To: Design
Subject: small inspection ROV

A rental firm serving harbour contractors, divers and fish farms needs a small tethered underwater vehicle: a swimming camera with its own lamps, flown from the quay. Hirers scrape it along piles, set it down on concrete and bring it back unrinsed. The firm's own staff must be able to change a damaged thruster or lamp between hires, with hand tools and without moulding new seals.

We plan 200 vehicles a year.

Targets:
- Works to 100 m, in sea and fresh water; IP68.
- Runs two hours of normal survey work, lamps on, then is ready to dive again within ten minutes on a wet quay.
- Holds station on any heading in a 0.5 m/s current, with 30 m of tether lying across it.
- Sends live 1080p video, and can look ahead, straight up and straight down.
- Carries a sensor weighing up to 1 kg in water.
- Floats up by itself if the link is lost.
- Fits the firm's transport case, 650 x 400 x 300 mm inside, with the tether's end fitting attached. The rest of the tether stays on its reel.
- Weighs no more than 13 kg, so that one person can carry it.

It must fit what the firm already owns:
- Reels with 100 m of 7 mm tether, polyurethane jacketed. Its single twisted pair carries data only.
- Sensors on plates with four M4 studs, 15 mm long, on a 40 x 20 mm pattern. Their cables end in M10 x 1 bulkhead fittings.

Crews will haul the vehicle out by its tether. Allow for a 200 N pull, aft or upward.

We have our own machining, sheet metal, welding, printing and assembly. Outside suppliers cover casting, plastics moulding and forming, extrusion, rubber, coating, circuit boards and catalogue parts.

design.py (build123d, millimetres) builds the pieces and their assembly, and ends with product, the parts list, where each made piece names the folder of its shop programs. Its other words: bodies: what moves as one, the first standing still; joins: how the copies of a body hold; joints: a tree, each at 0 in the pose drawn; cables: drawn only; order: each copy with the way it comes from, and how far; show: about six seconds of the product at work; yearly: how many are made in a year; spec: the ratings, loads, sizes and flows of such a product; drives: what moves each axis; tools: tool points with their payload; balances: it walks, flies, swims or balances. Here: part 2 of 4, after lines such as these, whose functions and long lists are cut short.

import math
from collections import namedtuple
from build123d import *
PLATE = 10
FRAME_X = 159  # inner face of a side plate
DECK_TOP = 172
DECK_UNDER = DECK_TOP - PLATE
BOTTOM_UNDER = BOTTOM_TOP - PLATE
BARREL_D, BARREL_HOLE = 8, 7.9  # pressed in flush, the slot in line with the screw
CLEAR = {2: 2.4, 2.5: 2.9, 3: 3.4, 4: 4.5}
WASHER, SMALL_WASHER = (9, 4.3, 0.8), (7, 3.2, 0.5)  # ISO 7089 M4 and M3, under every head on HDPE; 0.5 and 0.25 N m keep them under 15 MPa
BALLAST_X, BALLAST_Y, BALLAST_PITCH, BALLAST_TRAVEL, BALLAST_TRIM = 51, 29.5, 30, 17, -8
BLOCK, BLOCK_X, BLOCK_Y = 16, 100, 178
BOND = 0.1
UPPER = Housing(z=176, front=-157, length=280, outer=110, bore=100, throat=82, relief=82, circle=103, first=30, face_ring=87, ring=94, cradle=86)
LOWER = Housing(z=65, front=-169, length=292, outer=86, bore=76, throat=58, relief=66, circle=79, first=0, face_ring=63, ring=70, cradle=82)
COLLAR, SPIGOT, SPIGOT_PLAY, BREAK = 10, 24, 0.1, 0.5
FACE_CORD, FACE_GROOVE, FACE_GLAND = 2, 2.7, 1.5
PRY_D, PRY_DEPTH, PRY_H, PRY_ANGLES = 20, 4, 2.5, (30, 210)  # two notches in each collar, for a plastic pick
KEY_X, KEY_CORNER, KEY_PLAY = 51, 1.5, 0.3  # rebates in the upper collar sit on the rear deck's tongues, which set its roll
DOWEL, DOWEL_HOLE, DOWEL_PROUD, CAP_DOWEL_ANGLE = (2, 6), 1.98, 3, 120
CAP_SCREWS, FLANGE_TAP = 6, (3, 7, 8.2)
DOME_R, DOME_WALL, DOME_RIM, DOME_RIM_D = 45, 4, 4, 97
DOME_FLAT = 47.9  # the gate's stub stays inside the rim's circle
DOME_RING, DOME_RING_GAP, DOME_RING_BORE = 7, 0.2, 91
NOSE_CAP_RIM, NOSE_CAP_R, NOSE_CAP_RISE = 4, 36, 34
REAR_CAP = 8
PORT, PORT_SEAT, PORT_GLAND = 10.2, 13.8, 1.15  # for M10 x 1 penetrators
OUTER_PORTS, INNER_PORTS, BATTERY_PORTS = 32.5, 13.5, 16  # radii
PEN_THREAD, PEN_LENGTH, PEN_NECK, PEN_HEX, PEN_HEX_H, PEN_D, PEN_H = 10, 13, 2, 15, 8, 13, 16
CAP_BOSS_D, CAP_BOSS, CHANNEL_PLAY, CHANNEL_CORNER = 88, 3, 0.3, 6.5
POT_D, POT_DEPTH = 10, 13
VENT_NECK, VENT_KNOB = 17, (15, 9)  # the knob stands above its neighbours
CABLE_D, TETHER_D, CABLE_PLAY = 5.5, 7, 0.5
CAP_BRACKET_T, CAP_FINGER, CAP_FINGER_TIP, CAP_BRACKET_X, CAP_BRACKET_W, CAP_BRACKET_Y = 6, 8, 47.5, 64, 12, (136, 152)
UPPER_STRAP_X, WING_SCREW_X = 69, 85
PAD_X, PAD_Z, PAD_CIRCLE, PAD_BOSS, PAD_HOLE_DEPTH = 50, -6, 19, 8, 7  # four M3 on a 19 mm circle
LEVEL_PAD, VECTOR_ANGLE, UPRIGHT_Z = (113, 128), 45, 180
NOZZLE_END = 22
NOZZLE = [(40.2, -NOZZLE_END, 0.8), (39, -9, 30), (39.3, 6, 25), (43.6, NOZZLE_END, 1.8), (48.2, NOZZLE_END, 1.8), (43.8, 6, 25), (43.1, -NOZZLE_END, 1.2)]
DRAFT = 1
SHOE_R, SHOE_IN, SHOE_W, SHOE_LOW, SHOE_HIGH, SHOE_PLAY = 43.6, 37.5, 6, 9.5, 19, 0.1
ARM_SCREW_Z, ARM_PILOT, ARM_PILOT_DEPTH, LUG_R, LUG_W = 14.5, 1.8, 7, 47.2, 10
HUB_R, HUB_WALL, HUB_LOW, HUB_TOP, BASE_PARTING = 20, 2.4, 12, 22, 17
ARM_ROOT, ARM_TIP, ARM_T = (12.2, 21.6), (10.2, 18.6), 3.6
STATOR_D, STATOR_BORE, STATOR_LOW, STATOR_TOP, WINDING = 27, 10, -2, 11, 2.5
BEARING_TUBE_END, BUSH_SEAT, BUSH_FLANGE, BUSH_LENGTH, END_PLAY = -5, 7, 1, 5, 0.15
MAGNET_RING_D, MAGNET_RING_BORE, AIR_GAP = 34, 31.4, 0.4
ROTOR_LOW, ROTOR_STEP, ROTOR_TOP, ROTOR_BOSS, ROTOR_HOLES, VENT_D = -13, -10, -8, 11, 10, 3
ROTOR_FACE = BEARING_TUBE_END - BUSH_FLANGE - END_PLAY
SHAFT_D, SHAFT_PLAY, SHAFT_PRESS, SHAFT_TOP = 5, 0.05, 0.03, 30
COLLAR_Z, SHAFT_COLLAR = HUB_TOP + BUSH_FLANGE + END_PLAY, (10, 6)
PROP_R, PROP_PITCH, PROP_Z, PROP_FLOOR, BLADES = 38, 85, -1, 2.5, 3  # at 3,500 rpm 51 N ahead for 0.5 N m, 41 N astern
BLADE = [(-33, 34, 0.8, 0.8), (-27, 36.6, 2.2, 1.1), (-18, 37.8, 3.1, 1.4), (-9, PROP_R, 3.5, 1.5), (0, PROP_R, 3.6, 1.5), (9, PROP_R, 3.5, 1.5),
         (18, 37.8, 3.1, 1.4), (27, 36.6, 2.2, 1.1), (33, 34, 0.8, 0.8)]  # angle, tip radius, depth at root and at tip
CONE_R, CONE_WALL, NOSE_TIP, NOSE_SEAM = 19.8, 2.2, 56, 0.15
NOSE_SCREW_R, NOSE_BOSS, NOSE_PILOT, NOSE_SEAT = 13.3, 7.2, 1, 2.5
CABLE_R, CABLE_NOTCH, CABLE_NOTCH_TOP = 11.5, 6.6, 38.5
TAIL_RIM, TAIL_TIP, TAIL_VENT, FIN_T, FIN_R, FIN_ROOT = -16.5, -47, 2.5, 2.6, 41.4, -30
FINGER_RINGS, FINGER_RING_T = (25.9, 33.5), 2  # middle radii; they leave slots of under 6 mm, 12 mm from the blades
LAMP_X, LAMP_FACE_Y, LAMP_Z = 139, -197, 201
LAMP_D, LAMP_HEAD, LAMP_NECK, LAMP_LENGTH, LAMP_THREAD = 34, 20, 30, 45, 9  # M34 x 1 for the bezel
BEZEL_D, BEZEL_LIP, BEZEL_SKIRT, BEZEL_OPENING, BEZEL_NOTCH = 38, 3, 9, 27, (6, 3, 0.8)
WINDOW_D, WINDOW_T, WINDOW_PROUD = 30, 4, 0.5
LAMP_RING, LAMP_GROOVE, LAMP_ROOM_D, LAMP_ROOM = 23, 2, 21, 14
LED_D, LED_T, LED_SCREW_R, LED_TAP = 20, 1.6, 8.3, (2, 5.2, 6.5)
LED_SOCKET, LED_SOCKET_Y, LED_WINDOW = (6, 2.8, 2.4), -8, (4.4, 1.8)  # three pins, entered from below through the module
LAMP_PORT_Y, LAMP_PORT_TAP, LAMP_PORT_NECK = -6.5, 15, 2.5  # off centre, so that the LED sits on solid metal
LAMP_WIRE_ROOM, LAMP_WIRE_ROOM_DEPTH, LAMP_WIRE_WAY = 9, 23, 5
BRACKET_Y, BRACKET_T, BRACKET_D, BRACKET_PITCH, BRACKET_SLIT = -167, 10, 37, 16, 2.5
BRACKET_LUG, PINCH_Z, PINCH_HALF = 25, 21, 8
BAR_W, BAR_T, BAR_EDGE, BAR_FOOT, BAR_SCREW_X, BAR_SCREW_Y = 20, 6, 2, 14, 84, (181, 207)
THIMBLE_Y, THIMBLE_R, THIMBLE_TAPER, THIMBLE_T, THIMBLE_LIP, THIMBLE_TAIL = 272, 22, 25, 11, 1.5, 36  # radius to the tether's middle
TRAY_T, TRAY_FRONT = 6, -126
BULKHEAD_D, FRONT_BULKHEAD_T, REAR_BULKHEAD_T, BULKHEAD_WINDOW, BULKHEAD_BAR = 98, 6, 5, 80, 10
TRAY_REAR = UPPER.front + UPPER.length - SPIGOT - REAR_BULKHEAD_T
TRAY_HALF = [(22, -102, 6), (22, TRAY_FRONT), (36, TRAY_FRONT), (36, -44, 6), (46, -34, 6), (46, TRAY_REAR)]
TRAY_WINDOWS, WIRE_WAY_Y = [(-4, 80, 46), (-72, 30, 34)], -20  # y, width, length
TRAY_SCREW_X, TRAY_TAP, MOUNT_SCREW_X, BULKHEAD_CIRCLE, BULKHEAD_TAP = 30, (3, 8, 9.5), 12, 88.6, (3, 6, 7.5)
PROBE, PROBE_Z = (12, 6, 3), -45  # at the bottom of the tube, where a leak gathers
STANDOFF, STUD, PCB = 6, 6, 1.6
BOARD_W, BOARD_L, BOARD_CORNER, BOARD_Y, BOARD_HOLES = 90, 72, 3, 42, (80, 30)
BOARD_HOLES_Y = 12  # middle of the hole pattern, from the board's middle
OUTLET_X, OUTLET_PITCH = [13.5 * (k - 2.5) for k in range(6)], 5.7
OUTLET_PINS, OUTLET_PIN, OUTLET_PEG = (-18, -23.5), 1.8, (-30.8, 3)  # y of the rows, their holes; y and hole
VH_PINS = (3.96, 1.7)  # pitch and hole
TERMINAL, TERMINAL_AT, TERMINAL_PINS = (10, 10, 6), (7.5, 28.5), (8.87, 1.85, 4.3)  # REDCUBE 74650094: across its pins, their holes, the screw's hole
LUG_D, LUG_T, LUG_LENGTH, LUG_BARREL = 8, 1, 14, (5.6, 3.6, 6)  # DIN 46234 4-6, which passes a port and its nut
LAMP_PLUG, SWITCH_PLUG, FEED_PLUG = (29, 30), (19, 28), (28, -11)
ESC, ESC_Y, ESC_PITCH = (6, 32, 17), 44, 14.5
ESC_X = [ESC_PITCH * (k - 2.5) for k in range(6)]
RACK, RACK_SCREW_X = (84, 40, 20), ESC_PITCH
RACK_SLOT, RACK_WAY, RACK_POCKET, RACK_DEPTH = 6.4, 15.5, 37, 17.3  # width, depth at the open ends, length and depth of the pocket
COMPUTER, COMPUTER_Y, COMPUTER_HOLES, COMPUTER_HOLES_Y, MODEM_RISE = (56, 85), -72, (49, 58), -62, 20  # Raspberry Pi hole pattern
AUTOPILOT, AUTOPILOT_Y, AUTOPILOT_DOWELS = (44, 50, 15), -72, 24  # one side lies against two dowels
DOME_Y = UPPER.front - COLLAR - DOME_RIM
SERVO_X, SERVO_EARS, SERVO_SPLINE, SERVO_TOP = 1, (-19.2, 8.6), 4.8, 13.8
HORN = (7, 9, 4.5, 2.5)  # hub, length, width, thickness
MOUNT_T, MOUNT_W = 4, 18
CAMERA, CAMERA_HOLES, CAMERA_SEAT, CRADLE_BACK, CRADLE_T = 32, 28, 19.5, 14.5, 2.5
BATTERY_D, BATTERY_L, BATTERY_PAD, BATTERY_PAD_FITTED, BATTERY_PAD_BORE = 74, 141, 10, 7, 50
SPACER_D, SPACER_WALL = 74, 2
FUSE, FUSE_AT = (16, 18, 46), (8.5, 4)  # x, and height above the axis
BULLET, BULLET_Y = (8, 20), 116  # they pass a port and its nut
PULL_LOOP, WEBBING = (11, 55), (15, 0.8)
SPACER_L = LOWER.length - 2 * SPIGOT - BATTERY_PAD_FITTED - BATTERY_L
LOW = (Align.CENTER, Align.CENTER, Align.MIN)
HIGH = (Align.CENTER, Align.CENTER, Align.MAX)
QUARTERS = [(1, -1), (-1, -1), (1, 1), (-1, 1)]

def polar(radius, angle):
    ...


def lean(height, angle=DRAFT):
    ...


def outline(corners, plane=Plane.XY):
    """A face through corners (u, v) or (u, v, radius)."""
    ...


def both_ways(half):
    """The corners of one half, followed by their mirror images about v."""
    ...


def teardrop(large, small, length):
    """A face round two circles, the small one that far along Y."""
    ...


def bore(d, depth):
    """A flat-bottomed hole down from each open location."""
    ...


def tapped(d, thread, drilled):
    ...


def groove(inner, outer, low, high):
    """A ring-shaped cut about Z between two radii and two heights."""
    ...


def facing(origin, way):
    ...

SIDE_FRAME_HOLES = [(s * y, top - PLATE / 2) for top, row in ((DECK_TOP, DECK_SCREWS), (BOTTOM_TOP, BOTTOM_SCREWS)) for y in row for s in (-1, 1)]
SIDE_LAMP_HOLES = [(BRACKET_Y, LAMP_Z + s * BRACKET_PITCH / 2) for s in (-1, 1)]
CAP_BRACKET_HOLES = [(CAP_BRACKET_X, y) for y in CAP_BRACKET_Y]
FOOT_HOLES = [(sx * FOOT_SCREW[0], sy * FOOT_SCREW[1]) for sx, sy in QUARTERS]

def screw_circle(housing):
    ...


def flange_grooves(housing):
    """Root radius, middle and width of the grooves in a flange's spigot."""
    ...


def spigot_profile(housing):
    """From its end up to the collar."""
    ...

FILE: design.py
def throat_profile(housing):
    """From the spigot's end up to the collar's face."""
    throat, relief = housing.throat / 2, housing.relief / 2
    return [(relief + BREAK, -SPIGOT), (relief, BREAK - SPIGOT), *([(relief, throat - relief), (throat, 0)] if relief > throat else []), (throat, COLLAR)]


def pry_centres(housing, inset=PRY_DEPTH):
    return [polar(housing.outer / 2 - inset + PRY_D / 2, housing.first + angle) for angle in PRY_ANGLES]


def make_flange(housing):
    """The collar stands on z = 0, where the tube ends; the spigot hangs below."""
    outer, face_ring = housing.outer / 2, (housing.face_ring + FACE_CORD) / 2
    with BuildPart() as flange:
        revolve(outline([*throat_profile(housing), (outer - BREAK, COLLAR), (outer, COLLAR - BREAK), (outer, 0), *reversed(spigot_profile(housing))], Plane.XZ), Axis.Z)
        for root, z, width in flange_grooves(housing):
            groove(root, outer, z - width / 2, z + width / 2)
        groove(face_ring - FACE_GROOVE / 2, face_ring + FACE_GROOVE / 2, COLLAR - FACE_GLAND, COLLAR)
        with Locations(*[(x, y, COLLAR) for x, y in screw_circle(housing)]):
            tapped(*FLANGE_TAP)
        with Locations(*pry_centres(housing)):
            Cylinder(PRY_D / 2, PRY_H, align=LOW, mode=Mode.SUBTRACT)
    return flange.part


BULKHEAD_HOLES = [polar(BULKHEAD_CIRCLE / 2, angle) for angle in (45, 135, 235, 305)]  # they fit one way up only
CAP_DOWEL, CAP_DOWEL_DEPTH = polar(UPPER.circle / 2, CAP_DOWEL_ANGLE), 4.5
KEY_TOP = DECK_TOP - UPPER.z


def make_upper_flange():
    blank, far = make_flange(UPPER), UPPER.outer / 2 + 5
    with BuildPart() as flange:
        add(blank)
        for side in (1, -1):
            extrude(outline([(side * KEY_X, -far), (side * KEY_X, KEY_TOP, KEY_CORNER), (side * far, KEY_TOP), (side * far, -far)]), COLLAR, mode=Mode.SUBTRACT)
        with Locations((*CAP_DOWEL, COLLAR)):
            bore(DOWEL_HOLE, CAP_DOWEL_DEPTH)
        with Locations(*[facing((x, y, -SPIGOT), (0, 0, -1)) for x, y in BULKHEAD_HOLES]):
            tapped(*BULKHEAD_TAP)
    return flange.part


def make_lower_flange():
    return make_flange(LOWER)


def make_dome():
    inner = DOME_R - DOME_WALL
    with BuildPart() as dome:
        with BuildSketch(Plane.XZ):
            with BuildLine():
                Polyline((inner, DOME_RIM), (inner + lean(DOME_RIM, 2), 0), (DOME_RIM_D / 2, 0), (DOME_RIM_D / 2 - lean(DOME_RIM, 2), DOME_RIM), (DOME_R, DOME_RIM))
                CenterArc((0, DOME_RIM), DOME_R, 0, 90)
                CenterArc((0, DOME_RIM), inner, 0, 90)
                Line((0, DOME_RIM + inner), (0, DOME_RIM + DOME_R))
            make_face()
        revolve(axis=Axis.Z)
        split(bisect_by=Plane.YZ.offset(DOME_FLAT), keep=Keep.BOTTOM)
    return dome.part


DOME_RING_RECESS = DOME_RIM_D + 0.4


def make_dome_ring():
    outer, recess, lip = UPPER.outer / 2, DOME_RING_RECESS / 2, DOME_RING_BORE / 2
    with BuildPart() as ring:
        revolve(outline([(recess, DOME_RING_GAP), (outer, DOME_RING_GAP), (outer, DOME_RING - BREAK), (outer - BREAK, DOME_RING), (lip + BREAK, DOME_RING),
                         (lip, DOME_RING - BREAK), (lip, DOME_RIM), (recess, DOME_RIM)], Plane.XZ), Axis.Z)
        with Locations(*screw_circle(UPPER)):
            Hole(CLEAR[3] / 2)
    return ring.part


NOSE_CAP_SPHERE = (NOSE_CAP_R ** 2 + NOSE_CAP_RISE ** 2) / (2 * NOSE_CAP_RISE)
NOSE_CAP_HOLLOW = [(LOWER.throat / 2, 0), (LOWER.throat / 2, 15), (23, 24), (13, 30), (0, 30)]


def make_battery_cap():
    outer, tip = LOWER.outer / 2, NOSE_CAP_RIM + NOSE_CAP_RISE
    with BuildPart() as cap:
        with BuildSketch(Plane.XZ):
            with BuildLine():
                Polyline((0, tip), *reversed(NOSE_CAP_HOLLOW), (outer, 0), (outer, NOSE_CAP_RIM - BREAK), (outer - BREAK, NOSE_CAP_RIM), (NOSE_CAP_R, NOSE_CAP_RIM))
                RadiusArc((0, tip), (NOSE_CAP_R, NOSE_CAP_RIM), NOSE_CAP_SPHERE)
            make_face()
        revolve(axis=Axis.Z)
        with Locations(*screw_circle(LOWER)):
            Hole(CLEAR[3] / 2)
    return cap.part


PORT_RINGS = [(OUTER_PORTS, 11, 90), (INNER_PORTS, 4, 45)]  # radius, count, first angle
UPPER_PORT_PLACES = [(radius, first + 360 / count * k) for radius, count, first in PORT_RINGS for k in range(count)]
UPPER_PORTS = [polar(*place) for place in UPPER_PORT_PLACES]
LOWER_PORTS = [polar(BATTERY_PORTS, 30 + 120 * k) for k in range(3)]
CAP_BRACKET_Z = DECK_TOP + CAP_BRACKET_T / 2
CAP_HOLDS = [(side * UPPER.circle / 2, CAP_BRACKET_Z - UPPER.z) for side in (1, -1)]


def channel_face(radius, count, first):
    """Has a flat on each side of each hexagon in a ring of ports."""
    half, sides = (PEN_HEX + CHANNEL_PLAY) / 2, max(count, 8)
    with BuildSketch() as face:
        RegularPolygon(radius + half, sides, major_radius=False, rotation=first + 180 / sides)
        fillet(face.vertices(), CHANNEL_CORNER)
        RegularPolygon(radius - half, count, major_radius=False, rotation=first + 180 / count, mode=Mode.SUBTRACT)
    return face.sketch.face()


def make_rear_cap(housing, ports):
    with BuildPart() as cap:
        Cylinder(housing.outer / 2, REAR_CAP, align=LOW)
        chamfer(cap.edges().filter_by(GeomType.CIRCLE), BREAK)
        with Locations(*screw_circle(housing)):
            Hole(CLEAR[3] / 2)
        with Locations(*[(x, y, REAR_CAP) for x, y in ports]):
            CounterBoreHole(PORT / 2, PORT_SEAT / 2, PORT_GLAND)
    return cap.part


def make_upper_rear_cap():
    plain, channels = make_rear_cap(UPPER, UPPER_PORTS), [channel_face(*ring) for ring in PORT_RINGS]
    with BuildPart() as cap:
        add(plain)
        with BuildSketch(Plane.XY.offset(REAR_CAP)):
            Circle(CAP_BOSS_D / 2)
            add(channels, mode=Mode.SUBTRACT)
        extrude(amount=CAP_BOSS)
        with Locations(CAP_DOWEL):
            Hole(CLEAR[2] / 2)
        with Locations(*CAP_HOLDS):
            Hole(1.5)
    return cap.part


def make_lower_rear_cap():
    return make_rear_cap(LOWER, LOWER_PORTS)


def port_stem():
    """The M10 x 1 stem and the hexagon that all fittings of a rear cap share."""
    with BuildPart() as stem:
        with BuildSketch():
            RegularPolygon(PEN_HEX / 2, 6, major_radius=False)
        extrude(amount=PEN_HEX_H)
        Cylinder(PEN_THREAD / 2, PEN_LENGTH, align=HIGH)
        chamfer(stem.edges().sort_by(Axis.Z)[0], BREAK)
    return stem.part


def make_penetrator(cable=CABLE_D):
    with BuildPart() as body:
        add(port_stem())
        Cylinder(PEN_D / 2, PEN_H, align=LOW)
        with Locations((0, 0, PEN_H)):
            CounterBoreHole((cable + CABLE_PLAY) / 2, POT_D / 2, POT_DEPTH)
    return body.part


def make_tether_penetrator():
    return make_penetrator(TETHER_D)


def make_potting(cable, strip=None):
    """Fills a penetrator's cup and the gap round its cable, which may be stripped in steps."""
    with BuildPart() as epoxy:
        with Locations((0, 0, PEN_H)):
            Cylinder(POT_D / 2, POT_DEPTH, align=HIGH)
            Cylinder((cable + CABLE_PLAY - BOND) / 2, PEN_H + PEN_LENGTH, align=HIGH)
        top = PEN_H
        for d, end in strip or [(cable, -PEN_LENGTH)]:
            with Locations((0, 0, top)):
                bore(d, top - end)
            top = end
    return epoxy.part


def make_vent():
    with BuildPart() as vent:
        add(port_stem())
        Cylinder(5, VENT_NECK, align=LOW)
        with BuildSketch(Plane.XY.offset(VENT_NECK)):
            Circle(VENT_KNOB[0] / 2)
            with PolarLocations(VENT_KNOB[0] / 2 + 0.5, 12):
                Circle(1.2, mode=Mode.SUBTRACT)
        extrude(amount=VENT_KNOB[1])
    return vent.part


def make_depth_sensor():
    with BuildPart() as sensor:
        add(port_stem())
        with Locations((0, 0, PEN_HEX_H)):
            bore(4, 3)
    return sensor.part


def make_switch():
    with BuildPart() as switch:
        add(port_stem())
        Cylinder(6.5, PEN_H, align=LOW)
        with BuildSketch(Plane.XY.offset(PEN_H)):
            SlotOverall(15, 5)
        extrude(amount=9)
    return switch.part


# ---------------------------------------------------------------- thruster

PAD_HOLES = [(u, PAD_Z + v) for u, v in (polar(PAD_CIRCLE / 2, 90 * k) for k in range(4))]
INSERT_M3, LUG_ANGLES = (3, 5), (45, 135, 225, 315)


def nozzle_moulding():
    with BuildPart() as nozzle:
        with BuildSketch(Plane.YZ.offset(PAD_X)):  # the pad: four bosses and a ring rib
            with Locations((0, PAD_Z)):
                Circle(PAD_CIRCLE / 2 + 1.2)
                Circle(PAD_CIRCLE / 2 - 1.2, mode=Mode.SUBTRACT)
            with Locations(*PAD_HOLES):
                Circle(PAD_BOSS / 2)
        extrude(amount=-10, taper=-DRAFT)
        with BuildSketch(Plane.XY.offset(NOZZLE_END - 2.5)):  # lugs for the arms' screws
            with PolarLocations(LUG_R - 3, 4, 45):
                Rectangle(6 + 2 * lean(NOZZLE_END - 2.5 - ARM_SCREW_Z), LUG_W)
        extrude(amount=SHOE_LOW - NOZZLE_END, taper=DRAFT)
        revolve(outline([(0, -NOZZLE_END), (41.6, -NOZZLE_END), (41.6, 6), (46, NOZZLE_END), (0, NOZZLE_END)], Plane.XZ), Axis.Z, mode=Mode.SUBTRACT)
        revolve(outline(NOZZLE, Plane.XZ), Axis.Z)
        with BuildSketch(Plane.XY.offset(SHOE_LOW)):  # recesses for the arms' shoes
            with PolarLocations(SHOE_R + SHOE_PLAY - 5, 4, 45):
                Rectangle(10, SHOE_W + 2 * SHOE_PLAY)
        extrude(amount=NOZZLE_END, taper=-DRAFT, mode=Mode.SUBTRACT)
        with BuildSketch(Plane.XY.offset(TAIL_RIM)):  # slots for the tail cone's fins
            with PolarLocations(FIN_R + BOND - 3, 4):
                Rectangle(6, FIN_T + 2 * BOND)
        extrude(amount=-8, taper=-DRAFT, mode=Mode.SUBTRACT)
        with Locations(*[facing((PAD_X, y, z), (1, 0, 0)) for y, z in PAD_HOLES]):
            bore(INSERT_M3[0] + 1, PAD_HOLE_DEPTH)
    return nozzle.part


def make_nozzle():
    moulding = nozzle_moulding()
    with BuildPart() as nozzle:
        add(moulding)
        with Locations(*[facing((*polar(LUG_R + 1, angle), ARM_SCREW_Z), (*polar(1, angle), 0)) for angle in LUG_ANGLES]):
            bore(CLEAR[2], 6)
    return nozzle.part


def arm_section(x, low, high):
    """A streamlined section across X, widest at the base's parting."""
    side, edge = ARM_T / 2, 0.5
    with BuildSketch(Plane.YZ.offset(x)) as section:
        with BuildLine():
            Spline((side, BASE_PARTING), (edge, high), tangents=((-0.06, 1), (-1, 0.8)))
            Spline((side, BASE_PARTING), (edge, low), tangents=((-0.06, -1), (-0.35, -1)))
            Line((edge, high), (0, high))
            Line((edge, low), (0, low))
            mirror(about=Plane.YZ)
        make_face()
    return section.sketch


CORED = 6  # the bushes' seats are reamed in line from this
NOSE_SCREWS = [polar(NOSE_SCREW_R, a) for a in (135, 315)]


def base_moulding():
    """Arms along X and Y; the cable rises between two of them."""
    inner, web = HUB_R - HUB_WALL, HUB_TOP - HUB_WALL
    with BuildPart() as arm:
        loft([arm_section(HUB_R - 1.5, *ARM_ROOT), arm_section(SHOE_IN + 1, *ARM_TIP)])
        grow = 2 * lean(BASE_PARTING - SHOE_LOW)
        with BuildSketch(Plane.XY.offset(BASE_PARTING)) as shoe:
            with Locations(((SHOE_R + SHOE_IN) / 2, 0)):
                Rectangle(SHOE_R - SHOE_IN + grow, SHOE_W + grow)
        extrude(shoe.sketch, SHOE_HIGH - BASE_PARTING, taper=DRAFT)
        extrude(shoe.sketch, SHOE_LOW - BASE_PARTING, taper=DRAFT)
    with BuildPart() as base:
        revolve(outline([(CORED / 2, HUB_TOP), (HUB_R - 0.2, HUB_TOP), (HUB_R, BASE_PARTING), (HUB_R - 0.2, HUB_LOW), (inner, HUB_LOW), (inner - 0.2, web, 0.6),
                         (6.5, web, 0.6), (6.3, STATOR_TOP), (STATOR_BORE / 2, STATOR_TOP), (STATOR_BORE / 2 - lean(STATOR_TOP - BEARING_TUBE_END, 0.55), BEARING_TUBE_END),
                         (CORED / 2 + lean(HUB_TOP - BEARING_TUBE_END, 0.6), BEARING_TUBE_END)], Plane.XZ), Axis.Z)
        with PolarLocations(0, 4):
            add(arm.part)
        with BuildSketch(Plane.XY.offset(web)):
            with Locations(*NOSE_SCREWS):
                Circle(2.6)
        extrude(amount=STATOR_TOP + WINDING + 0.5 - web, taper=DRAFT)
        with Locations(*[(x, y, HUB_TOP) for x, y in NOSE_SCREWS]):
            bore(NOSE_BOSS + 0.3, NOSE_PILOT)
            Cone(ARM_PILOT / 2 + 0.05, ARM_PILOT / 2 - 0.05, HUB_TOP - HUB_LOW - 1, align=HIGH, mode=Mode.SUBTRACT)
        with Locations(polar(CABLE_R, 45)):
            Hole((CABLE_D + CABLE_PLAY) / 2)
    return base.part


def make_thruster_base():
    moulding = base_moulding()
    with BuildPart() as base:
        add(moulding)
        Hole(BUSH_SEAT / 2)
        with PolarLocations(0, 4):
            with Locations(facing((SHOE_R + 1, 0, ARM_SCREW_Z), (1, 0, 0))):
                bore(ARM_PILOT, ARM_PILOT_DEPTH + 1)
    return base.part


def ogive(rim, tip, inset=0.0):
    """Half the section of a cone's outside, or of the hollow in it."""
    way, radius, nose = math.copysign(1, tip - rim), CONE_R - inset, 2.5 - inset / 2
    with BuildSketch(Plane.XZ) as section:
        with BuildLine():
            flank = TangentArc((radius, rim), (nose, tip - way * (1.1 + inset)), tangent=(-0.03, way))
            TangentArc((0, tip - way * inset), flank @ 1, tangent=(1, 0))
            Polyline((0, tip - way * inset), (0, rim), (radius, rim))
        make_face()
    return section.sketch


def cable_notch():
    with BuildPart() as notch:
        half = CABLE_NOTCH / 2
        extrude(outline(both_ways([(half + 0.6, HUB_TOP - 1), (half, CABLE_NOTCH_TOP, half - 0.3)]), Plane.YZ.offset(CABLE_R - 2)), CONE_R)
    return notch.part


def nose_bosses():
    with BuildPart() as bosses:
        with BuildSketch(Plane.XY.offset(HUB_TOP - NOSE_PILOT)):
            with Locations((0, NOSE_SCREW_R), (0, -NOSE_SCREW_R)):
                Circle(NOSE_BOSS / 2)
        extrude(amount=NOSE_TIP - HUB_TOP, taper=-0.6)
        revolve(ogive(HUB_TOP + NOSE_SEAM, NOSE_TIP, CONE_WALL / 2), Axis.Z, mode=Mode.INTERSECT)
        with Locations((0, NOSE_SCREW_R, HUB_TOP - NOSE_PILOT), (0, -NOSE_SCREW_R, HUB_TOP - NOSE_PILOT)):
            Cylinder(NOSE_BOSS / 2, NOSE_PILOT + NOSE_SEAM, align=LOW)
    return bosses.part


def make_nose_cone():
    """The cable leaves along +X."""
    rim, seat = HUB_TOP + NOSE_SEAM, HUB_TOP - NOSE_PILOT + NOSE_SEAT
    bosses, notch = nose_bosses(), cable_notch()
    with BuildPart() as nose:
        revolve(ogive(rim, NOSE_TIP), Axis.Z)
        revolve(ogive(rim, NOSE_TIP, CONE_WALL), Axis.Z, mode=Mode.SUBTRACT)
        add(bosses)
        add(notch, mode=Mode.SUBTRACT)
        with BuildSketch(Plane.XY.offset(seat)):
            with Locations((0, NOSE_SCREW_R), (0, -NOSE_SCREW_R)):
                Circle(2.4)
        extrude(amount=NOSE_TIP - seat, taper=-0.6, mode=Mode.SUBTRACT)
        with Locations((0, NOSE_SCREW_R), (0, -NOSE_SCREW_R)):
            Hole(CLEAR[2] / 2)
    return nose.part


def tail_moulding():
    with BuildPart() as fin:
        with BuildSketch(Plane.XY.offset(TAIL_RIM)):
            with Locations((FIN_R / 2, 0)):
                Rectangle(FIN_R, FIN_T)
        extrude(amount=FIN_ROOT - TAIL_RIM, taper=2)
        side = [(0, TAIL_RIM), (FIN_R + 1, TAIL_RIM), (FIN_R + 1, -NOZZLE_END), (FIN_R - 3, -NOZZLE_END), (CONE_R - 4, FIN_ROOT), (0, FIN_ROOT)]
        extrude(outline(side, Plane.XZ), FIN_T, both=True, mode=Mode.INTERSECT)
    with BuildPart() as tail:
        revolve(ogive(TAIL_RIM, TAIL_TIP), Axis.Z)
        with PolarLocations(0, 4):
            add(fin.part)
        revolve(ogive(TAIL_RIM, TAIL_TIP, CONE_WALL), Axis.Z, mode=Mode.SUBTRACT)
    return tail.part


def make_tail_cone():
    """Drilling out the sprue leaves a vent, so that the upright cones trap no air."""
    moulding = tail_moulding()
    with BuildPart() as tail:
        add(moulding)
        Hole(TAIL_VENT / 2)
    return tail.part


def make_guarded_tail_cone():
    """For the upright thrusters, below the hand openings: two rings between the fins keep fingers off the blades."""
    plain, half = make_tail_cone(), FINGER_RING_T / 2
    tip = half - lean(NOZZLE_END + TAIL_RIM)
    with BuildPart() as tail:
        add(plain)
        for r in FINGER_RINGS:
            revolve(outline([(r - half, TAIL_RIM), (r + half, TAIL_RIM), (r + tip, -NOZZLE_END), (r - tip, -NOZZLE_END)], Plane.XZ), Axis.Z)
    return tail.part


def blade_line(radius, hand, lift=0.0):
    """A closed line round the hub that climbs along each blade and falls back between them."""
    rise = [hand * PROP_PITCH / 360 * a for a in (0, 12, 24, 36, 29, 0, -29, -36, -24, -12)]
    points = [(*polar(radius, 12 * k), PROP_Z + lift + rise[k % 10]) for k in range(10 * BLADES)]
    return Wire([Edge.make_spline(points, periodic=True, parameters=list(range(len(points) + 1)))])


PROP_LOW = ROTOR_LOW - PROP_FLOOR
ROTOR_SCREWS = [polar(ROTOR_HOLES, a) for a in (0, 180)]
ROTOR_VENTS = [polar(ROTOR_HOLES, a) for a in (90, 270)]


def make_propeller(hand):
    """hand: 1 for a right-handed screw, -1 for a left-handed one. The hub is drafted both ways from the blades' line."""
    sections = []
    for angle, tip, root_depth, tip_depth in BLADE:
        z = PROP_Z + hand * PROP_PITCH * angle / 360
        corners = [(HUB_R - 1.5, z - root_depth / 2), (tip, z - tip_depth / 2), (tip, z + tip_depth / 2), (HUB_R - 1.5, z + root_depth / 2)]
        sections.append(outline(corners, Plane.XZ.rotated((0, 0, angle))))
    hub = Solid.make_loft([blade_line(HUB_R - 0.45, 0, PROP_LOW - PROP_Z), blade_line(HUB_R, hand), blade_line(HUB_R - 0.45, 0, STATOR_TOP - PROP_Z)], ruled=True)
    with BuildPart() as blade:
        loft(sections)
    with BuildPart() as propeller:
        add(hub)
        with PolarLocations(0, BLADES):
            add(blade.part)
        with Locations((0, 0, ROTOR_LOW)):
            Cone(MAGNET_RING_D / 2 + 0.1, MAGNET_RING_D / 2 + 0.4, STATOR_TOP - ROTOR_LOW + 1, align=LOW, mode=Mode.SUBTRACT)
        with Locations(*ROTOR_SCREWS, *ROTOR_VENTS):
            Hole(CLEAR[3] / 2)
    return propeller.part


def make_right_propeller():
    return make_propeller(1)


def make_left_propeller():
    return make_propeller(-1)


ROTOR_SPIGOT, ROTOR_LEAD = MAGNET_RING_BORE - 0.06, 0.4


def make_rotor_base():
    with BuildPart() as base:
        revolve(outline([(SHAFT_D / 2, ROTOR_LOW), (MAGNET_RING_D / 2, ROTOR_LOW), (MAGNET_RING_D / 2, ROTOR_STEP), (ROTOR_SPIGOT / 2, ROTOR_STEP),
                         (ROTOR_SPIGOT / 2, ROTOR_TOP - 0.3), (ROTOR_SPIGOT / 2 - 0.3, ROTOR_TOP), (ROTOR_BOSS / 2, ROTOR_TOP), (ROTOR_BOSS / 2, ROTOR_FACE),
                         (SHAFT_D / 2 + ROTOR_LEAD, ROTOR_FACE), (SHAFT_D / 2, ROTOR_FACE - ROTOR_LEAD)], Plane.XZ), Axis.Z)
        with Locations(*ROTOR_SCREWS):
            Hole(1.5)
        with Locations(*ROTOR_VENTS):
            Hole(VENT_D / 2)
    return base.part


SET_SCREW_Z, SHAFT_WAIST, SHAFT_WAIST_W = COLLAR_Z + SHAFT_COLLAR[1] / 2, 4.4, 3


def shaft_profile():
    journal, seat = (SHAFT_D - SHAFT_PLAY) / 2, (SHAFT_D + SHAFT_PRESS) / 2
    return [(journal - 0.3, SHAFT_TOP), (journal, SHAFT_TOP - 0.3), (journal, ROTOR_FACE), (seat, ROTOR_FACE - 0.5), (seat, ROTOR_LOW)]


def make_shaft():
    with BuildPart() as shaft:
        revolve(outline([(0, SHAFT_TOP), *shaft_profile(), (0, ROTOR_LOW)], Plane.XZ), Axis.Z)
        groove(SHAFT_WAIST / 2, SHAFT_D, SET_SCREW_Z - SHAFT_WAIST_W / 2, SET_SCREW_Z + SHAFT_WAIST_W / 2)
    return shaft.part


def make_stator():
    """Nine wound teeth under their epoxy coat."""
    with BuildPart() as stator:
        with BuildSketch(Plane.XY.offset(STATOR_LOW)):
            Circle(STATOR_D / 2)
            Circle(STATOR_D / 2 - 1.2, mode=Mode.SUBTRACT)
            with PolarLocations(STATOR_D / 2, 9, 20):
                Rectangle(4, 1.6, mode=Mode.SUBTRACT)
            with PolarLocations(9.6, 9):
                Rectangle(6.4, 2.6)
            Circle(7.2)
            Circle(STATOR_BORE / 2 + 0.03, mode=Mode.SUBTRACT)
        extrude(amount=STATOR_TOP - STATOR_LOW)
        with Locations((0, 0, (STATOR_LOW + STATOR_TOP) / 2)):
            with PolarLocations(9.7, 9):
                Box(4.6, 5.2, STATOR_TOP - STATOR_LOW + 2 * WINDING)
    return stator.part


def make_magnet_ring():
    """Twelve magnets in an iron ring."""
    with BuildPart() as ring:
        with BuildSketch(Plane.XY.offset(STATOR_LOW)):
            Circle(MAGNET_RING_BORE / 2)
            Circle(STATOR_D / 2 + AIR_GAP, mode=Mode.SUBTRACT)
            with PolarLocations(MAGNET_RING_BORE / 2 - 1, 12):
                Rectangle(4, 1.4, mode=Mode.SUBTRACT)
        extrude(amount=STATOR_TOP - STATOR_LOW)
        with BuildSketch(Plane.XY.offset(ROTOR_STEP)):
            Circle(MAGNET_RING_D / 2)
            Circle(MAGNET_RING_BORE / 2, mode=Mode.SUBTRACT)
        extrude(amount=STATOR_TOP - ROTOR_STEP)
    return ring.part


def make_bush():
    with BuildPart() as bush:
        Cylinder(BUSH_SEAT / 2, BUSH_LENGTH - BUSH_FLANGE, align=HIGH)
        chamfer(bush.edges().sort_by(Axis.Z)[0], 0.3)
        Cylinder(5.5, BUSH_FLANGE, align=LOW)
        Hole(SHAFT_D / 2)
    return bush.part


def make_shaft_collar():
    with BuildPart() as collar:
        Cylinder(SHAFT_COLLAR[0] / 2, SHAFT_COLLAR[1])
        Hole(SHAFT_D / 2)
        with Locations(facing((SHAFT_COLLAR[0] / 2, 0, 0), (1, 0, 0))):
            bore(3, SHAFT_COLLAR[0] / 2)
    return collar.part


# ---------------------------------------------------------------- lamp

WINDOW_SEAT = WINDOW_PROUD - WINDOW_T
WINDOW_BORE = WINDOW_D + 0.4
LED_SCREWS = [polar(LED_SCREW_R, a) for a in (0, 180)]

def make_lamp_body():
    head, neck = LAMP_D / 2, LAMP_NECK / 2
    with BuildPart() as body:
        revolve(outline([(WINDOW_BORE / 2, 0), (head - BREAK, 0), (head, -BREAK), (head, -LAMP_HEAD), (neck, -LAMP_HEAD - 2), (neck, BREAK - LAMP_LENGTH),
                         (neck - BREAK, -LAMP_LENGTH), (0, -LAMP_LENGTH), (0, -LAMP_ROOM), (LAMP_ROOM_D / 2, -LAMP_ROOM),
                         (LAMP_ROOM_D / 2, WINDOW_SEAT), (WINDOW_BORE / 2, WINDOW_SEAT)], Plane.XZ), Axis.Z)
        groove(LAMP_RING / 2, LAMP_RING / 2 + LAMP_GROOVE, WINDOW_SEAT - PORT_GLAND, WINDOW_SEAT)
        with Locations(facing((0, LAMP_PORT_Y, -LAMP_LENGTH), (0, 0, -1))):
            bore(PORT_SEAT, PORT_GLAND)
            bore(PORT, LAMP_PORT_NECK)
            bore(PEN_THREAD, LAMP_PORT_TAP)
            bore(LAMP_WIRE_ROOM, LAMP_WIRE_ROOM_DEPTH)
            bore(LAMP_WIRE_WAY, LAMP_LENGTH - LAMP_ROOM)
        with Locations(*[(x, y, -LAMP_ROOM) for x, y in LED_SCREWS]):
            tapped(*LED_TAP)
    return body.part


BEZEL_FRONT, BEZEL_BACK, BEZEL_RELIEF = WINDOW_PROUD + BEZEL_LIP, WINDOW_PROUD - BEZEL_SKIRT, (34.4, 2)


def make_lamp_bezel():
    outer = BEZEL_D / 2
    count, width, depth = BEZEL_NOTCH
    with BuildPart() as bezel:
        revolve(outline([(LAMP_D / 2, BEZEL_BACK), (outer, BEZEL_BACK), (outer, BEZEL_FRONT - 1), (outer - 1, BEZEL_FRONT), (BEZEL_OPENING / 2 + 1.5, BEZEL_FRONT),
                         (BEZEL_OPENING / 2, BEZEL_FRONT - 1.5), (BEZEL_OPENING / 2, WINDOW_PROUD), (LAMP_D / 2, WINDOW_PROUD)], Plane.XZ), Axis.Z)
        groove(LAMP_D / 2 - 1, BEZEL_RELIEF[0] / 2, WINDOW_PROUD - BEZEL_RELIEF[1], WINDOW_PROUD)
        with Locations((0, 0, BEZEL_FRONT)):  # notches for the key
            with PolarLocations(outer - 3, count):
                Box(8, width, 2 * depth, mode=Mode.SUBTRACT)
    return bezel.part


def make_lamp_window():
    with BuildPart() as window:
        Cylinder(WINDOW_D / 2, WINDOW_T, align=LOW)
    return window.part


def make_led_module():
    """Its socket stands outside the reflector's foot, over the wire way."""
    with BuildPart() as module:
        Cylinder(LED_D / 2, LED_T, align=LOW)
        with Locations(*LED_SCREWS):
            Hole(1.1)
        with Locations((0, 0, LED_T)):
            Box(7, 7, 1, align=LOW)
            Cylinder(3, 2.5, align=LOW)
        with Locations((0, LED_SOCKET_Y, LED_T)):
            Box(*LED_SOCKET, align=LOW)
            Box(*LED_WINDOW, LED_T, align=HIGH, mode=Mode.SUBTRACT)
    return module.part


def make_reflector():
    """Stands on the LED module, shut in by the window."""
    foot, rim, outer = LED_T - LAMP_ROOM, WINDOW_SEAT - 0.3, LAMP_ROOM_D / 2 - 0.1
    with BuildPart() as reflector:
        revolve(outline([(5.3, foot), (6.1, foot), (6.3, foot + 2.4), (outer, rim - 2), (outer, rim), (outer - 0.8, rim), (5.5, foot + 2.6)], Plane.XZ), Axis.Z)
    return reflector.part


BRACKET_FOOT, BRACKET_BORE = FRAME_X - LAMP_X, LAMP_NECK + 0.1


def lamp_bracket_face():
    """Seen along the lamp: the foot at +X, the slit lugs at -Y."""
    with BuildSketch() as face:
        Circle(BRACKET_D / 2)
        Rectangle(BRACKET_FOOT, BRACKET_PITCH + 10, align=(Align.MIN, Align.CENTER))
        Rectangle(2 * PINCH_HALF, BRACKET_LUG, align=(Align.CENTER, Align.MAX))
        fillet(face.vertices().filter_by(lambda v: abs(math.hypot(v.X, v.Y) - BRACKET_D / 2) < 0.01 and v.X > -PINCH_HALF - 1), 3)
        Circle(BRACKET_BORE / 2, mode=Mode.SUBTRACT)
        Rectangle(BRACKET_SLIT, BRACKET_D, align=(Align.CENTER, Align.MAX), mode=Mode.SUBTRACT)
    return face.sketch


def make_lamp_bracket():
    with BuildPart() as bracket:
        extrude(lamp_bracket_face(), BRACKET_T / 2, both=True)
        with Locations(*[facing((BRACKET_FOOT, s * BRACKET_PITCH / 2, 0), (1, 0, 0)) for s in (-1, 1)]):
            bore(3, 11)
        with Locations(facing((-PINCH_HALF, -PINCH_Z, 0), (-1, 0, 0))):
            bore(CLEAR[3], PINCH_HALF)
            bore(3, 2 * PINCH_HALF)
    return bracket.part


# ---------------------------------------------------------------- tray, boards and camera

def tray_face():
    with BuildSketch() as face:
        add(outline(both_ways(TRAY_HALF)))
        for y, width, length in TRAY_WINDOWS:
            with Locations((0, y)):
                RectangleRounded(width, length, 4, mode=Mode.SUBTRACT)
    return face.sketch


BOARD_SCREWS = [(sx * BOARD_HOLES[0] / 2, BOARD_HOLES_Y + sy * BOARD_HOLES[1] / 2) for sx, sy in QUARTERS]
BOARD_POSTS = [(x, BOARD_Y + y) for x, y in BOARD_SCREWS]
COMPUTER_POSTS = [(sx * COMPUTER_HOLES[0] / 2, COMPUTER_HOLES_Y + sy * COMPUTER_HOLES[1] / 2) for sx, sy in QUARTERS]
RACK_SCREWS = [(s * RACK_SCREW_X, ESC_Y) for s in (-1, 1)]
TRAY_DOWELS = [((AUTOPILOT[0] + DOWEL[0]) / 2, AUTOPILOT_Y + s * AUTOPILOT_DOWELS / 2) for s in (-1, 1)]
TERMINALS = [(s * TERMINAL_AT[0], TERMINAL_AT[1]) for s in (1, -1)]  # plus, minus


def make_tray():
    with BuildPart() as tray:
        extrude(tray_face(), TRAY_T / 2, both=True)
        with Locations(*BOARD_POSTS, *RACK_SCREWS):
            Hole(1.5)
        with Locations(*COMPUTER_POSTS):
            Hole(1.25)
        with Locations(*TRAY_DOWELS):
            Hole(DOWEL_HOLE / 2)
        with Locations(*[facing((s * TRAY_SCREW_X, y, 0), (0, way, 0)) for y, way in ((TRAY_FRONT, -1), (TRAY_REAR, 1)) for s in (-1, 1)]):
            tapped(*TRAY_TAP)
    return tray.part


def bulkhead_face():
    with BuildSketch() as windows:
        Circle(BULKHEAD_WINDOW / 2)
        Rectangle(BULKHEAD_D, BULKHEAD_BAR, mode=Mode.SUBTRACT)
        fillet(windows.vertices(), 3.5)
    with BuildSketch() as face:
        Circle(BULKHEAD_D / 2)
        add(windows.sketch, mode=Mode.SUBTRACT)
    return face.sketch


TRAY_SCREWS, MOUNT_SCREWS = ([(s * x, 0) for s in (1, -1)] for x in (TRAY_SCREW_X, MOUNT_SCREW_X))


def make_front_bulkhead():
    """Of plastic, so that it slides through the tube without scratching the seats."""
    with BuildPart() as bulkhead:
        extrude(bulkhead_face(), FRONT_BULKHEAD_T)
        with Locations(*TRAY_SCREWS):
            Hole(CLEAR[3] / 2)
        with Locations(*MOUNT_SCREWS):
            Hole(1.5)
    return bulkhead.part


def make_rear_bulkhead():
    with BuildPart() as bulkhead:
        extrude(bulkhead_face(), REAR_BULKHEAD_T)
        with Locations(*BULKHEAD_HOLES, *TRAY_SCREWS):
            Hole(CLEAR[3] / 2)
    return bulkhead.part


def make_controller_rack():
    """Hangs under z = 0; six pockets, with open ends for the leads."""
    with BuildPart() as rack:
        Box(*RACK, align=HIGH)
        with Locations(*[(x, 0) for x in ESC_X]):
            Box(RACK_SLOT, RACK[1], RACK_WAY, align=HIGH, mode=Mode.SUBTRACT)
        with BuildSketch():
            with Locations(*[(x, 0) for x in ESC_X]):
                SlotOverall(RACK_POCKET, RACK_SLOT, rotation=90)
        extrude(amount=-RACK_DEPTH, mode=Mode.SUBTRACT)
        with Locations(*[(x, 0) for x, _ in RACK_SCREWS]):
            Hole(CLEAR[3] / 2)
    return rack.part


def make_speed_controller():
    with BuildPart() as controller:
        Box(*ESC, align=HIGH)
        fillet(controller.edges().filter_by(Axis.Y), 1.5)
    return controller.part


def make_power_board():
    with BuildPart() as board:
        with BuildSketch():
            RectangleRounded(BOARD_W, BOARD_L, BOARD_CORNER)
            with Locations(*BOARD_SCREWS):
                Circle(1.6, mode=Mode.SUBTRACT)
            with Locations(*[(x + s * OUTLET_PITCH / 2, y) for x in OUTLET_X for s in (-1, 1) for y in OUTLET_PINS]):
                Circle(OUTLET_PIN / 2, mode=Mode.SUBTRACT)
            with Locations(*[(x, OUTLET_PEG[0]) for x in OUTLET_X]):
                Circle(OUTLET_PEG[1] / 2, mode=Mode.SUBTRACT)
            with Locations(*[(s * VH_PINS[0] / 2 - FEED_PLUG[0], FEED_PLUG[1]) for s in (-1, 1)]):
                Circle(VH_PINS[1] / 2, mode=Mode.SUBTRACT)
            with Locations(*TERMINALS):
                with GridLocations(TERMINAL_PINS[0] / 2, TERMINAL_PINS[0] / 2, 3, 3):
                    Circle(TERMINAL_PINS[1] / 2, mode=Mode.SUBTRACT)
                Circle(TERMINAL_PINS[2] / 2, mode=Mode.SUBTRACT)
        extrude(amount=PCB)
    return board.part


def make_plug(width, length, height):
    """A keyed plug in its socket, lying on z = 0 and pointing along Y."""
    with BuildPart() as plug:
        Box(width, length, height, align=LOW)
        chamfer(plug.edges().filter_by(Axis.Y).group_by(Axis.X)[-1], height / 4)
    return plug.part


def make_terminal():
    with BuildPart() as terminal:
        Box(*TERMINAL, align=LOW)
        Hole(2)
    return terminal.part


def make_lug():
    """The ring on z = 0, the barrel along Y."""
    outer, inner, length = LUG_BARREL
    with BuildPart() as lug:
        extrude(teardrop(LUG_D / 2, outer / 2 - 0.5, LUG_LENGTH - length), LUG_T)
        Hole(WASHER[1] / 2)
        with BuildSketch(Plane.XZ.offset(-LUG_LENGTH)):
            with Locations((0, outer / 2)):
                Circle(outer / 2)
                Circle(inner / 2, mode=Mode.SUBTRACT)
        extrude(amount=length)
    return lug.part


def make_computer():
    with BuildPart() as computer:
        with BuildSketch():
            with Locations((0, COMPUTER_Y)):
                RectangleRounded(*COMPUTER, 3)
            with Locations(*COMPUTER_POSTS):
                Circle(1.35, mode=Mode.SUBTRACT)
        extrude(amount=PCB)
        front = COMPUTER_Y - COMPUTER[1] / 2
        with Locations((0, front + 8.5, PCB), (18, front + 8.5, PCB)):  # USB
            Box(14.5, 17, 15.5, align=LOW)
        with Locations((-18, front + 9.5, PCB)):  # Ethernet
            Box(16, 19, 13.5, align=LOW)
        with Locations((0, COMPUTER_HOLES_Y, PCB)):  # processor under its heat sink
            Box(20, 20, 9, align=LOW)
        with Locations((-24.5, COMPUTER_HOLES_Y, PCB)):  # pin header
            Box(5, 50, 8.5, align=LOW)
    return computer.part


def make_modem():
    with BuildPart() as modem:
        with BuildSketch():
            with Locations((0, COMPUTER_HOLES_Y)):
                RectangleRounded(COMPUTER[0], 65, 3)
            with Locations(*COMPUTER_POSTS):
                Circle(1.35, mode=Mode.SUBTRACT)
        extrude(amount=PCB)
        with Locations((0, COMPUTER_HOLES_Y, PCB)):
            Box(27, 30, 5, align=LOW)
        with Locations((0, COMPUTER_HOLES_Y + 27.5, PCB)):  # terminals for the tether's pair and the supply
            Box(24, 10, 9, align=LOW)
    return modem.part


def make_autopilot():
    with BuildPart() as autopilot:
        Box(*AUTOPILOT, align=HIGH)
        fillet(autopilot.edges().filter_by(Axis.Z), 3)
        with Locations((0, 0, -AUTOPILOT[2])):  # spare keyed sockets
            with GridLocations(12, 8, 3, 4):
                Box(9, 4, 4, align=LOW, mode=Mode.SUBTRACT)
    return autopilot.part


def make_slab(size):
    with BuildPart() as slab:
        Box(*size, align=LOW)
    return slab.part


def make_servo_case():
    """The ears' underside on z = 0, the output on Z."""
    middle = sum(SERVO_EARS) / 2
    with BuildPart() as case:
        with Locations((middle, 0, -15.9)):
            Box(22.8, 12.2, 22.7, align=LOW)
        with Locations((middle, 0)):
            Box(32.3, 12.2, 2.5, align=LOW)
        with Locations(*[(x, 0) for x in SERVO_EARS]):
            Hole(1)
        Cylinder(5.8, SERVO_TOP - 3, align=LOW)
        with Locations((-6.6, 0)):
            Cylinder(2.8, SERVO_TOP - 3, align=LOW)
        with Locations((0, 0, SERVO_TOP - 3)):
            bore(SERVO_SPLINE + 0.2, 2)
    return case.part


def horn(play=0):
    """The arm that is sold with the servo, splined onto its shaft."""
    hub, length, width, thick = HORN
    with BuildPart() as arm:
        with BuildSketch(Plane.XY.offset(SERVO_TOP)):
            Circle(hub / 2 + play)
            SlotCenterPoint((-length / 2, 0), (-length, 0), width + 2 * play)
        extrude(amount=-thick)
    return arm.part


def make_servo_output():
    arm = horn()
    with BuildPart() as output:
        add(arm)
        with Locations((0, 0, SERVO_TOP)):
            Cylinder(SERVO_SPLINE / 2, 5, align=HIGH)
            bore(2, 4)
    return output.part


MOUNT_FOOT = DOME_Y - TRAY_FRONT + FRONT_BULKHEAD_T


def make_camera_mount():
    """In the servo's coordinates: a plate with a window for its case, and a foot on the bulkhead."""
    with BuildPart() as mount:
        extrude(outline([(MOUNT_FOOT, -MOUNT_W / 2), (11.6, -MOUNT_W / 2, 7), (11.6, MOUNT_W / 2, 7), (MOUNT_FOOT, MOUNT_W / 2)]), -MOUNT_T)
        with Locations((MOUNT_FOOT, 0, -SERVO_X)):
            Box(MOUNT_T, BULKHEAD_BAR, 2 * MOUNT_SCREW_X + 10, align=(Align.MIN, Align.CENTER, Align.CENTER))
        with Locations((sum(SERVO_EARS) / 2, 0)):
            Box(23.3, 12.7, 3 * MOUNT_T, mode=Mode.SUBTRACT)
        with Locations(*[(x, 0) for x in SERVO_EARS]):
            bore(1.6, MOUNT_T)
        with Locations(*[facing((MOUNT_FOOT + MOUNT_T, 0, s * MOUNT_SCREW_X - SERVO_X), (1, 0, 0)) for s in (-1, 1)]):
            bore(CLEAR[3], MOUNT_T)
    return mount.part


CAMERA_SCREWS = [(sy * CAMERA_HOLES / 2, sz * CAMERA_HOLES / 2 - SERVO_X) for sy, sz in QUARTERS]
CRADLE_ARM = (SERVO_TOP - HORN[3], SERVO_TOP + 2)


def make_camera_cradle():
    """In the servo's coordinates: an arm with a pocket for the horn, and a plate that looks along +X."""
    pocket = horn(0.2)
    with BuildPart() as cradle:
        extrude(outline([(-14, -4.5, 4), (CRADLE_BACK + 1, -9), (CRADLE_BACK + 1, 9), (-14, 4.5, 4)], Plane.XY.offset(CRADLE_ARM[0])), CRADLE_ARM[1] - CRADLE_ARM[0])
        with BuildSketch(Plane.YZ.offset(CRADLE_BACK)):
            with Locations((0, -SERVO_X)):
                RectangleRounded(CAMERA + 2, CAMERA + 2, 3)
        extrude(amount=CRADLE_T)
        with Locations(*[facing((CAMERA_SEAT, y, z), (1, 0, 0)) for y, z in CAMERA_SCREWS]):
            Cylinder(2.4, CAMERA_SEAT - CRADLE_BACK, align=HIGH)
            bore(1.6, CAMERA_SEAT - CRADLE_BACK)
        add(pocket, mode=Mode.SUBTRACT)
        with Locations((0, 0, SERVO_TOP)):
            Cylinder(CLEAR[2] / 2, 3, align=LOW, mode=Mode.SUBTRACT)
    return cradle.part


def make_camera():
    """The board on z = 0, the lens along Z."""
    with BuildPart() as camera:
        with BuildSketch():
            RectangleRounded(CAMERA, CAMERA, 2)
            with GridLocations(CAMERA_HOLES, CAMERA_HOLES, 2, 2):
                Circle(1.1, mode=Mode.SUBTRACT)
        extrude(amount=PCB)
        Box(16, 16, 5, align=LOW)
        Cylinder(6, 11, align=LOW)
        with Locations((0, 0, 11)):
            Cylinder(7, 3.5, align=LOW)
        with Locations((0, 0, 14.5)):
            bore(9, 0.8)
    return camera.part


def make_battery():
    """Two layers of twelve 18650 cells in a sleeve, along Z from 0."""
    cell = 9.5
    with BuildPart() as battery:
        with BuildSketch() as section:
            RegularPolygon(BATTERY_D / 2 - cell + cell / math.cos(math.pi / 9), 9, rotation=-90)
            fillet(section.vertices(), cell)
        extrude(amount=BATTERY_L)
    return battery.part


def make_ring(outer, inner, height):
    with BuildPart() as ring:
        Cylinder(outer / 2, height, align=LOW)
        Hole(inner / 2)
    return ring.part


def make_battery_spacer():
    return make_ring(SPACER_D, SPACER_D - 2 * SPACER_WALL, SPACER_L)


def make_battery_pad():
    """Drawn free, into the pack and the flange that squeeze it."""
    return make_ring(SPACER_D, BATTERY_PAD_BORE, BATTERY_PAD)


def make_pull_loop():
    """Stands on the pack's end, along Z. Its tails run on round the cells, under the sleeve"""
    (across, length), (width, thick) = PULL_LOOP, WEBBING
    with BuildPart() as loop:
        for inset, mode in ((0, Mode.ADD), (thick, Mode.SUBTRACT)):
            half = across / 2 - inset
            extrude(outline(both_ways([(half, inset), (half, length - inset, half - 0.5)]), Plane.YZ), width / 2, both=True, mode=mode)
    return loop.part


def make_fuse_holder():
    with BuildPart() as holder:
        Box(*FUSE)
        fillet(holder.edges().filter_by(Axis.Z), 2)
    return holder.part


def make_bullet_plug():
    with BuildPart() as plug:
        Cylinder(BULLET[0] / 2, BULLET[1])
        chamfer(plug.edges().filter_by(GeomType.CIRCLE), 1)
    return plug.part


# ---------------------------------------------------------------- standard parts

def make_screw(d, length, head, height, key):
    with BuildPart() as screw:
        Cylinder(head / 2, height, align=LOW)
        chamfer(screw.edges().sort_by(Axis.Z)[-1], d / 10)
        Cylinder(d / 2, length, align=HIGH)
        with BuildSketch(Plane.XY.offset(height)):
            RegularPolygon(key / 2, 6, major_radius=False)
        extrude(amount=-0.55 * height, mode=Mode.SUBTRACT)
    return screw.part


def make_cap_screw(d, length):
    head, key = {2: (3.8, 1.5), 2.5: (4.5, 2), 3: (5.5, 2.5), 4: (7, 3)}[d]
    return make_screw(d, length, head, d, key)


def make_tapping_screw(d, length):
    head, height = {2: (3.8, 1.6), 2.2: (4.2, 1.8)}[d]
    with BuildPart() as screw:
        revolve(outline([(0, height), (head / 2, height, height / 2), (head / 2, 0), (d / 2, 0), (d / 2, 0.8 * d - length), (0.1 * d, -length), (0, -length)], Plane.XZ), Axis.Z)
        with Locations((0, 0, height)):
            Box(0.55 * head, 0.5, height, mode=Mode.SUBTRACT)
            Box(0.5, 0.55 * head, height, mode=Mode.SUBTRACT)
    return screw.part


def make_set_screw():
    with BuildPart() as screw:
        Cylinder(1.5, 3, align=HIGH)
        chamfer(screw.edges().sort_by(Axis.Z)[0], 0.36)
        with BuildSketch():
            RegularPolygon(0.75, 6, major_radius=False)
        extrude(amount=-1.2, mode=Mode.SUBTRACT)
    return screw.part


def make_nut(d, flats, height):
    with BuildPart() as nut:
        with BuildSketch():
            RegularPolygon(flats / 2, 6, major_radius=False)
            Circle(d / 2, mode=Mode.SUBTRACT)
        extrude(amount=height)
    return nut.part


def make_standoff(d, flats, height):
    with BuildPart() as standoff:
        with BuildSketch():
            RegularPolygon(flats / 2, 6, major_radius=False)
        extrude(amount=height)
        Cylinder(d / 2, STUD, align=HIGH)
        with Locations((0, 0, height)):
            bore(d, STUD + 0.8 if height > 10 else height - 0.8)
    return standoff.part


def make_insert(d, length):
    with BuildPart() as insert:
        Cylinder(d / 2 + 0.5, length, align=HIGH)
        Hole(d / 2)
    return insert.part


def make_dowel():
    with BuildPart() as dowel:
        Cylinder(DOWEL[0] / 2, DOWEL[1], align=LOW)
        chamfer(dowel.edges().filter_by(GeomType.CIRCLE), 0.2)
    return dowel.part


def make_barrel_nut():
    with BuildPart() as barrel:
        Cylinder(BARREL_D / 2, PLATE, align=HIGH)
        chamfer(barrel.edges().filter_by(GeomType.CIRCLE), 0.5)
        with Locations(facing((BARREL_D, 0, -PLATE / 2), (1, 0, 0))):
            bore(4, 2 * BARREL_D)
        Box(2 * BARREL_D, 1.5, 3, mode=Mode.SUBTRACT)
    return barrel.part


def make_o_ring(inner, cord):
    with BuildPart() as ring:
        Torus((inner + cord) / 2, cord / 2)
    return ring.part


# ---------------------------------------------------------------- places

UP, DOWN, FORE, AFT = (0, 0, 1), (0, 0, -1), (0, -1, 0), (0, 1, 0)
FLIP = Rot(180, 0, 0)
HALF_TURN = Rot(0, 0, 180)
TO_QUARTERS = [FLIP, HALF_TURN, Rot(0, 0, 0), FLIP * HALF_TURN]  # for a piece that is drawn at +X and +Y, about its middle plane


def along_tube(housing, y, way):
    """On a housing's axis: Z points fore (-1) or aft (1), Y up."""
    return Plane((0, y, housing.z), x_dir=(-way, 0, 0), z_dir=(0, way, 0)).location


def sideways(x, y=0, z=0, way=1):
    """For outlines drawn as seen from the side: X points aft (1) or fore (-1), Y up."""
    return Plane((x, y, z), x_dir=(0, way, 0), z_dir=(way, 0, 0)).location


def thruster_at(pad, nose, toward_pad):
    return Plane(Vector(pad) - Vector(toward_pad) * PAD_X - Vector(nose) * PAD_Z, x_dir=toward_pad, z_dir=nose).location


SIDES = (1, -1)
UPPER_ENDS = [along_tube(UPPER, UPPER.front, -1), along_tube(UPPER, UPPER.front + UPPER.length, 1)]
LOWER_ENDS = [along_tube(LOWER, LOWER.front, -1), along_tube(LOWER, LOWER.front + LOWER.length, 1)]
DOME_SEAT, UPPER_CAP = (end * Pos(0, 0, COLLAR) for end in UPPER_ENDS)
BATTERY_CAP, LOWER_CAP = (end * Pos(0, 0, COLLAR) for end in LOWER_ENDS)
UPPER_SADDLES = [along_tube(UPPER, s * UPPER.cradle, s) for s in (-1, 1)]
LOWER_SADDLES = [along_tube(LOWER, s * LOWER.cradle, s) for s in (-1, 1)]
DECKS = [Pos(0, 0, DECK_TOP) * FLIP, Pos(0, 0, DECK_UNDER) * Rot(0, 0, 180), Pos(0, 0, DECK_UNDER), Pos(0, 0, DECK_TOP) * Rot(0, 180, 0)]
JOINT_HOLES = [(side, y, z) for side in SIDES for y, z in SIDE_FRAME_HOLES]

THRUSTER_NAMES = ["front port", "front starboard", "rear port", "rear starboard", "upright port", "upright starboard"]
INWARD, ONWARD = polar(1, VECTOR_ANGLE)
THRUSTERS = [thruster_at((sx * LEVEL_PAD[0], sy * LEVEL_PAD[1], DECK_UNDER), (-sx * INWARD, sy * ONWARD, 0), UP) for sx, sy in QUARTERS] + [
    thruster_at((side * FRAME_X, 0, UPRIGHT_Z), DOWN, (side, 0, 0)) for side in SIDES]
RIGHT_HANDED, LEFT_HANDED = (0, 1, 4), (2, 3, 5)  # the front pair against the rear pair: their torques cancel ahead and sideways
NOSES = [at * Rot(0, 0, turn) for at, turn in zip(THRUSTERS, (90, -90, 0, 0, 180, 180))]  # each core is turned so that its cable leaves toward its run
BASES = [at * Rot(0, 0, -45) for at in NOSES]
LAMPS = [Plane((side * LAMP_X, LAMP_FACE_Y, LAMP_Z), x_dir=(1, 0, 0), z_dir=FORE).location for side in SIDES]
BRACKETS = [Plane((side * LAMP_X, BRACKET_Y, LAMP_Z), x_dir=(side, 0, 0), z_dir=(0, -side, 0)).location for side in SIDES]

UPPER_FITTINGS = [UPPER_CAP * Rot(0, 0, angle - 90) * Pos(0, radius, REAR_CAP) for radius, angle in UPPER_PORT_PLACES]
LOWER_FITTINGS = [LOWER_CAP * Pos(x, y, REAR_CAP) for x, y in LOWER_PORTS]
LAMP_FITTINGS = [at * Pos(0, LAMP_PORT_Y, -LAMP_LENGTH) * FLIP for at in LAMPS]
TETHER_PORT, SWITCH_PORT, SENSOR_PORT, SPARE_PORT, VENT_PORT = 0, 1, 5, 6, 10
THRUSTER_PORTS, LAMP_PORTS, POWER_PORTS = (13, 14, 4, 7, 3, 8), (2, 9), (12, 11)
CABLE_FITTINGS = [UPPER_FITTINGS[k] for k in THRUSTER_PORTS + LAMP_PORTS + POWER_PORTS] + LOWER_FITTINGS[1::-1] + LAMP_FITTINGS
POWER_FITTINGS = CABLE_FITTINGS[8:12]
CAP_FITTINGS = UPPER_FITTINGS + LOWER_FITTINGS
TETHER_FITTING = UPPER_FITTINGS[TETHER_PORT]
THIMBLE = Pos(0, THIMBLE_Y, DECK_UNDER - BAR_T / 2)

# Where washers lie, Z toward the head
FRAME_SEATS = [facing((side * (FRAME_X + PLATE), y, z), (side, 0, 0)) for side, y, z in JOINT_HOLES]
BALLAST_SEATS = [Pos(sx * BALLAST_X, BALLAST_TRIM + sy * BALLAST_Y + s * BALLAST_PITCH / 2, BOTTOM_UNDER) * FLIP for sx, sy in QUARTERS for s in SIDES]
CRADLE_SEATS = [Pos(sx * WING_SCREW_X, sy * UPPER.cradle, DECK_TOP) for sx, sy in QUARTERS]
FOOT_SEATS = [Pos(x, y, BOTTOM_UNDER) * FLIP for x, y in FOOT_HOLES]
FAIRING_SEATS = [Pos(sx * BLOCK_X, sy * BLOCK_Y, DECK_UNDER) * FLIP for sx, sy in QUARTERS]
CAP_BRACKET_SEATS = [Pos(side * x, y, DECK_UNDER) * FLIP for side in SIDES for x, y in CAP_BRACKET_HOLES]
PAD_SEATS = [at * facing((PAD_X + PLATE, y, z), (1, 0, 0)) for at in THRUSTERS for y, z in PAD_HOLES]
BRACKET_SEATS = [facing((side * (FRAME_X + PLATE), y, z), (side, 0, 0)) for side in SIDES for y, z in SIDE_LAMP_HOLES]
ON_WASHER, ON_SMALL_WASHER = Pos(0, 0, WASHER[2]), Pos(0, 0, SMALL_WASHER[2])

TRAY = Pos(0, 0, UPPER.z)
BULKHEADS = [along_tube(UPPER, TRAY_FRONT, -1), along_tube(UPPER, TRAY_REAR, 1)]
BOARD_Z = TRAY_T / 2 + STANDOFF
BOARD = TRAY * Pos(0, BOARD_Y, BOARD_Z)
SERVO = Plane((SERVO_X, DOME_Y, UPPER.z), x_dir=FORE, z_dir=(1, 0, 0)).location
PROBES = [at * Pos(0, PROBE_Z, 0) * FLIP for at in BULKHEADS]
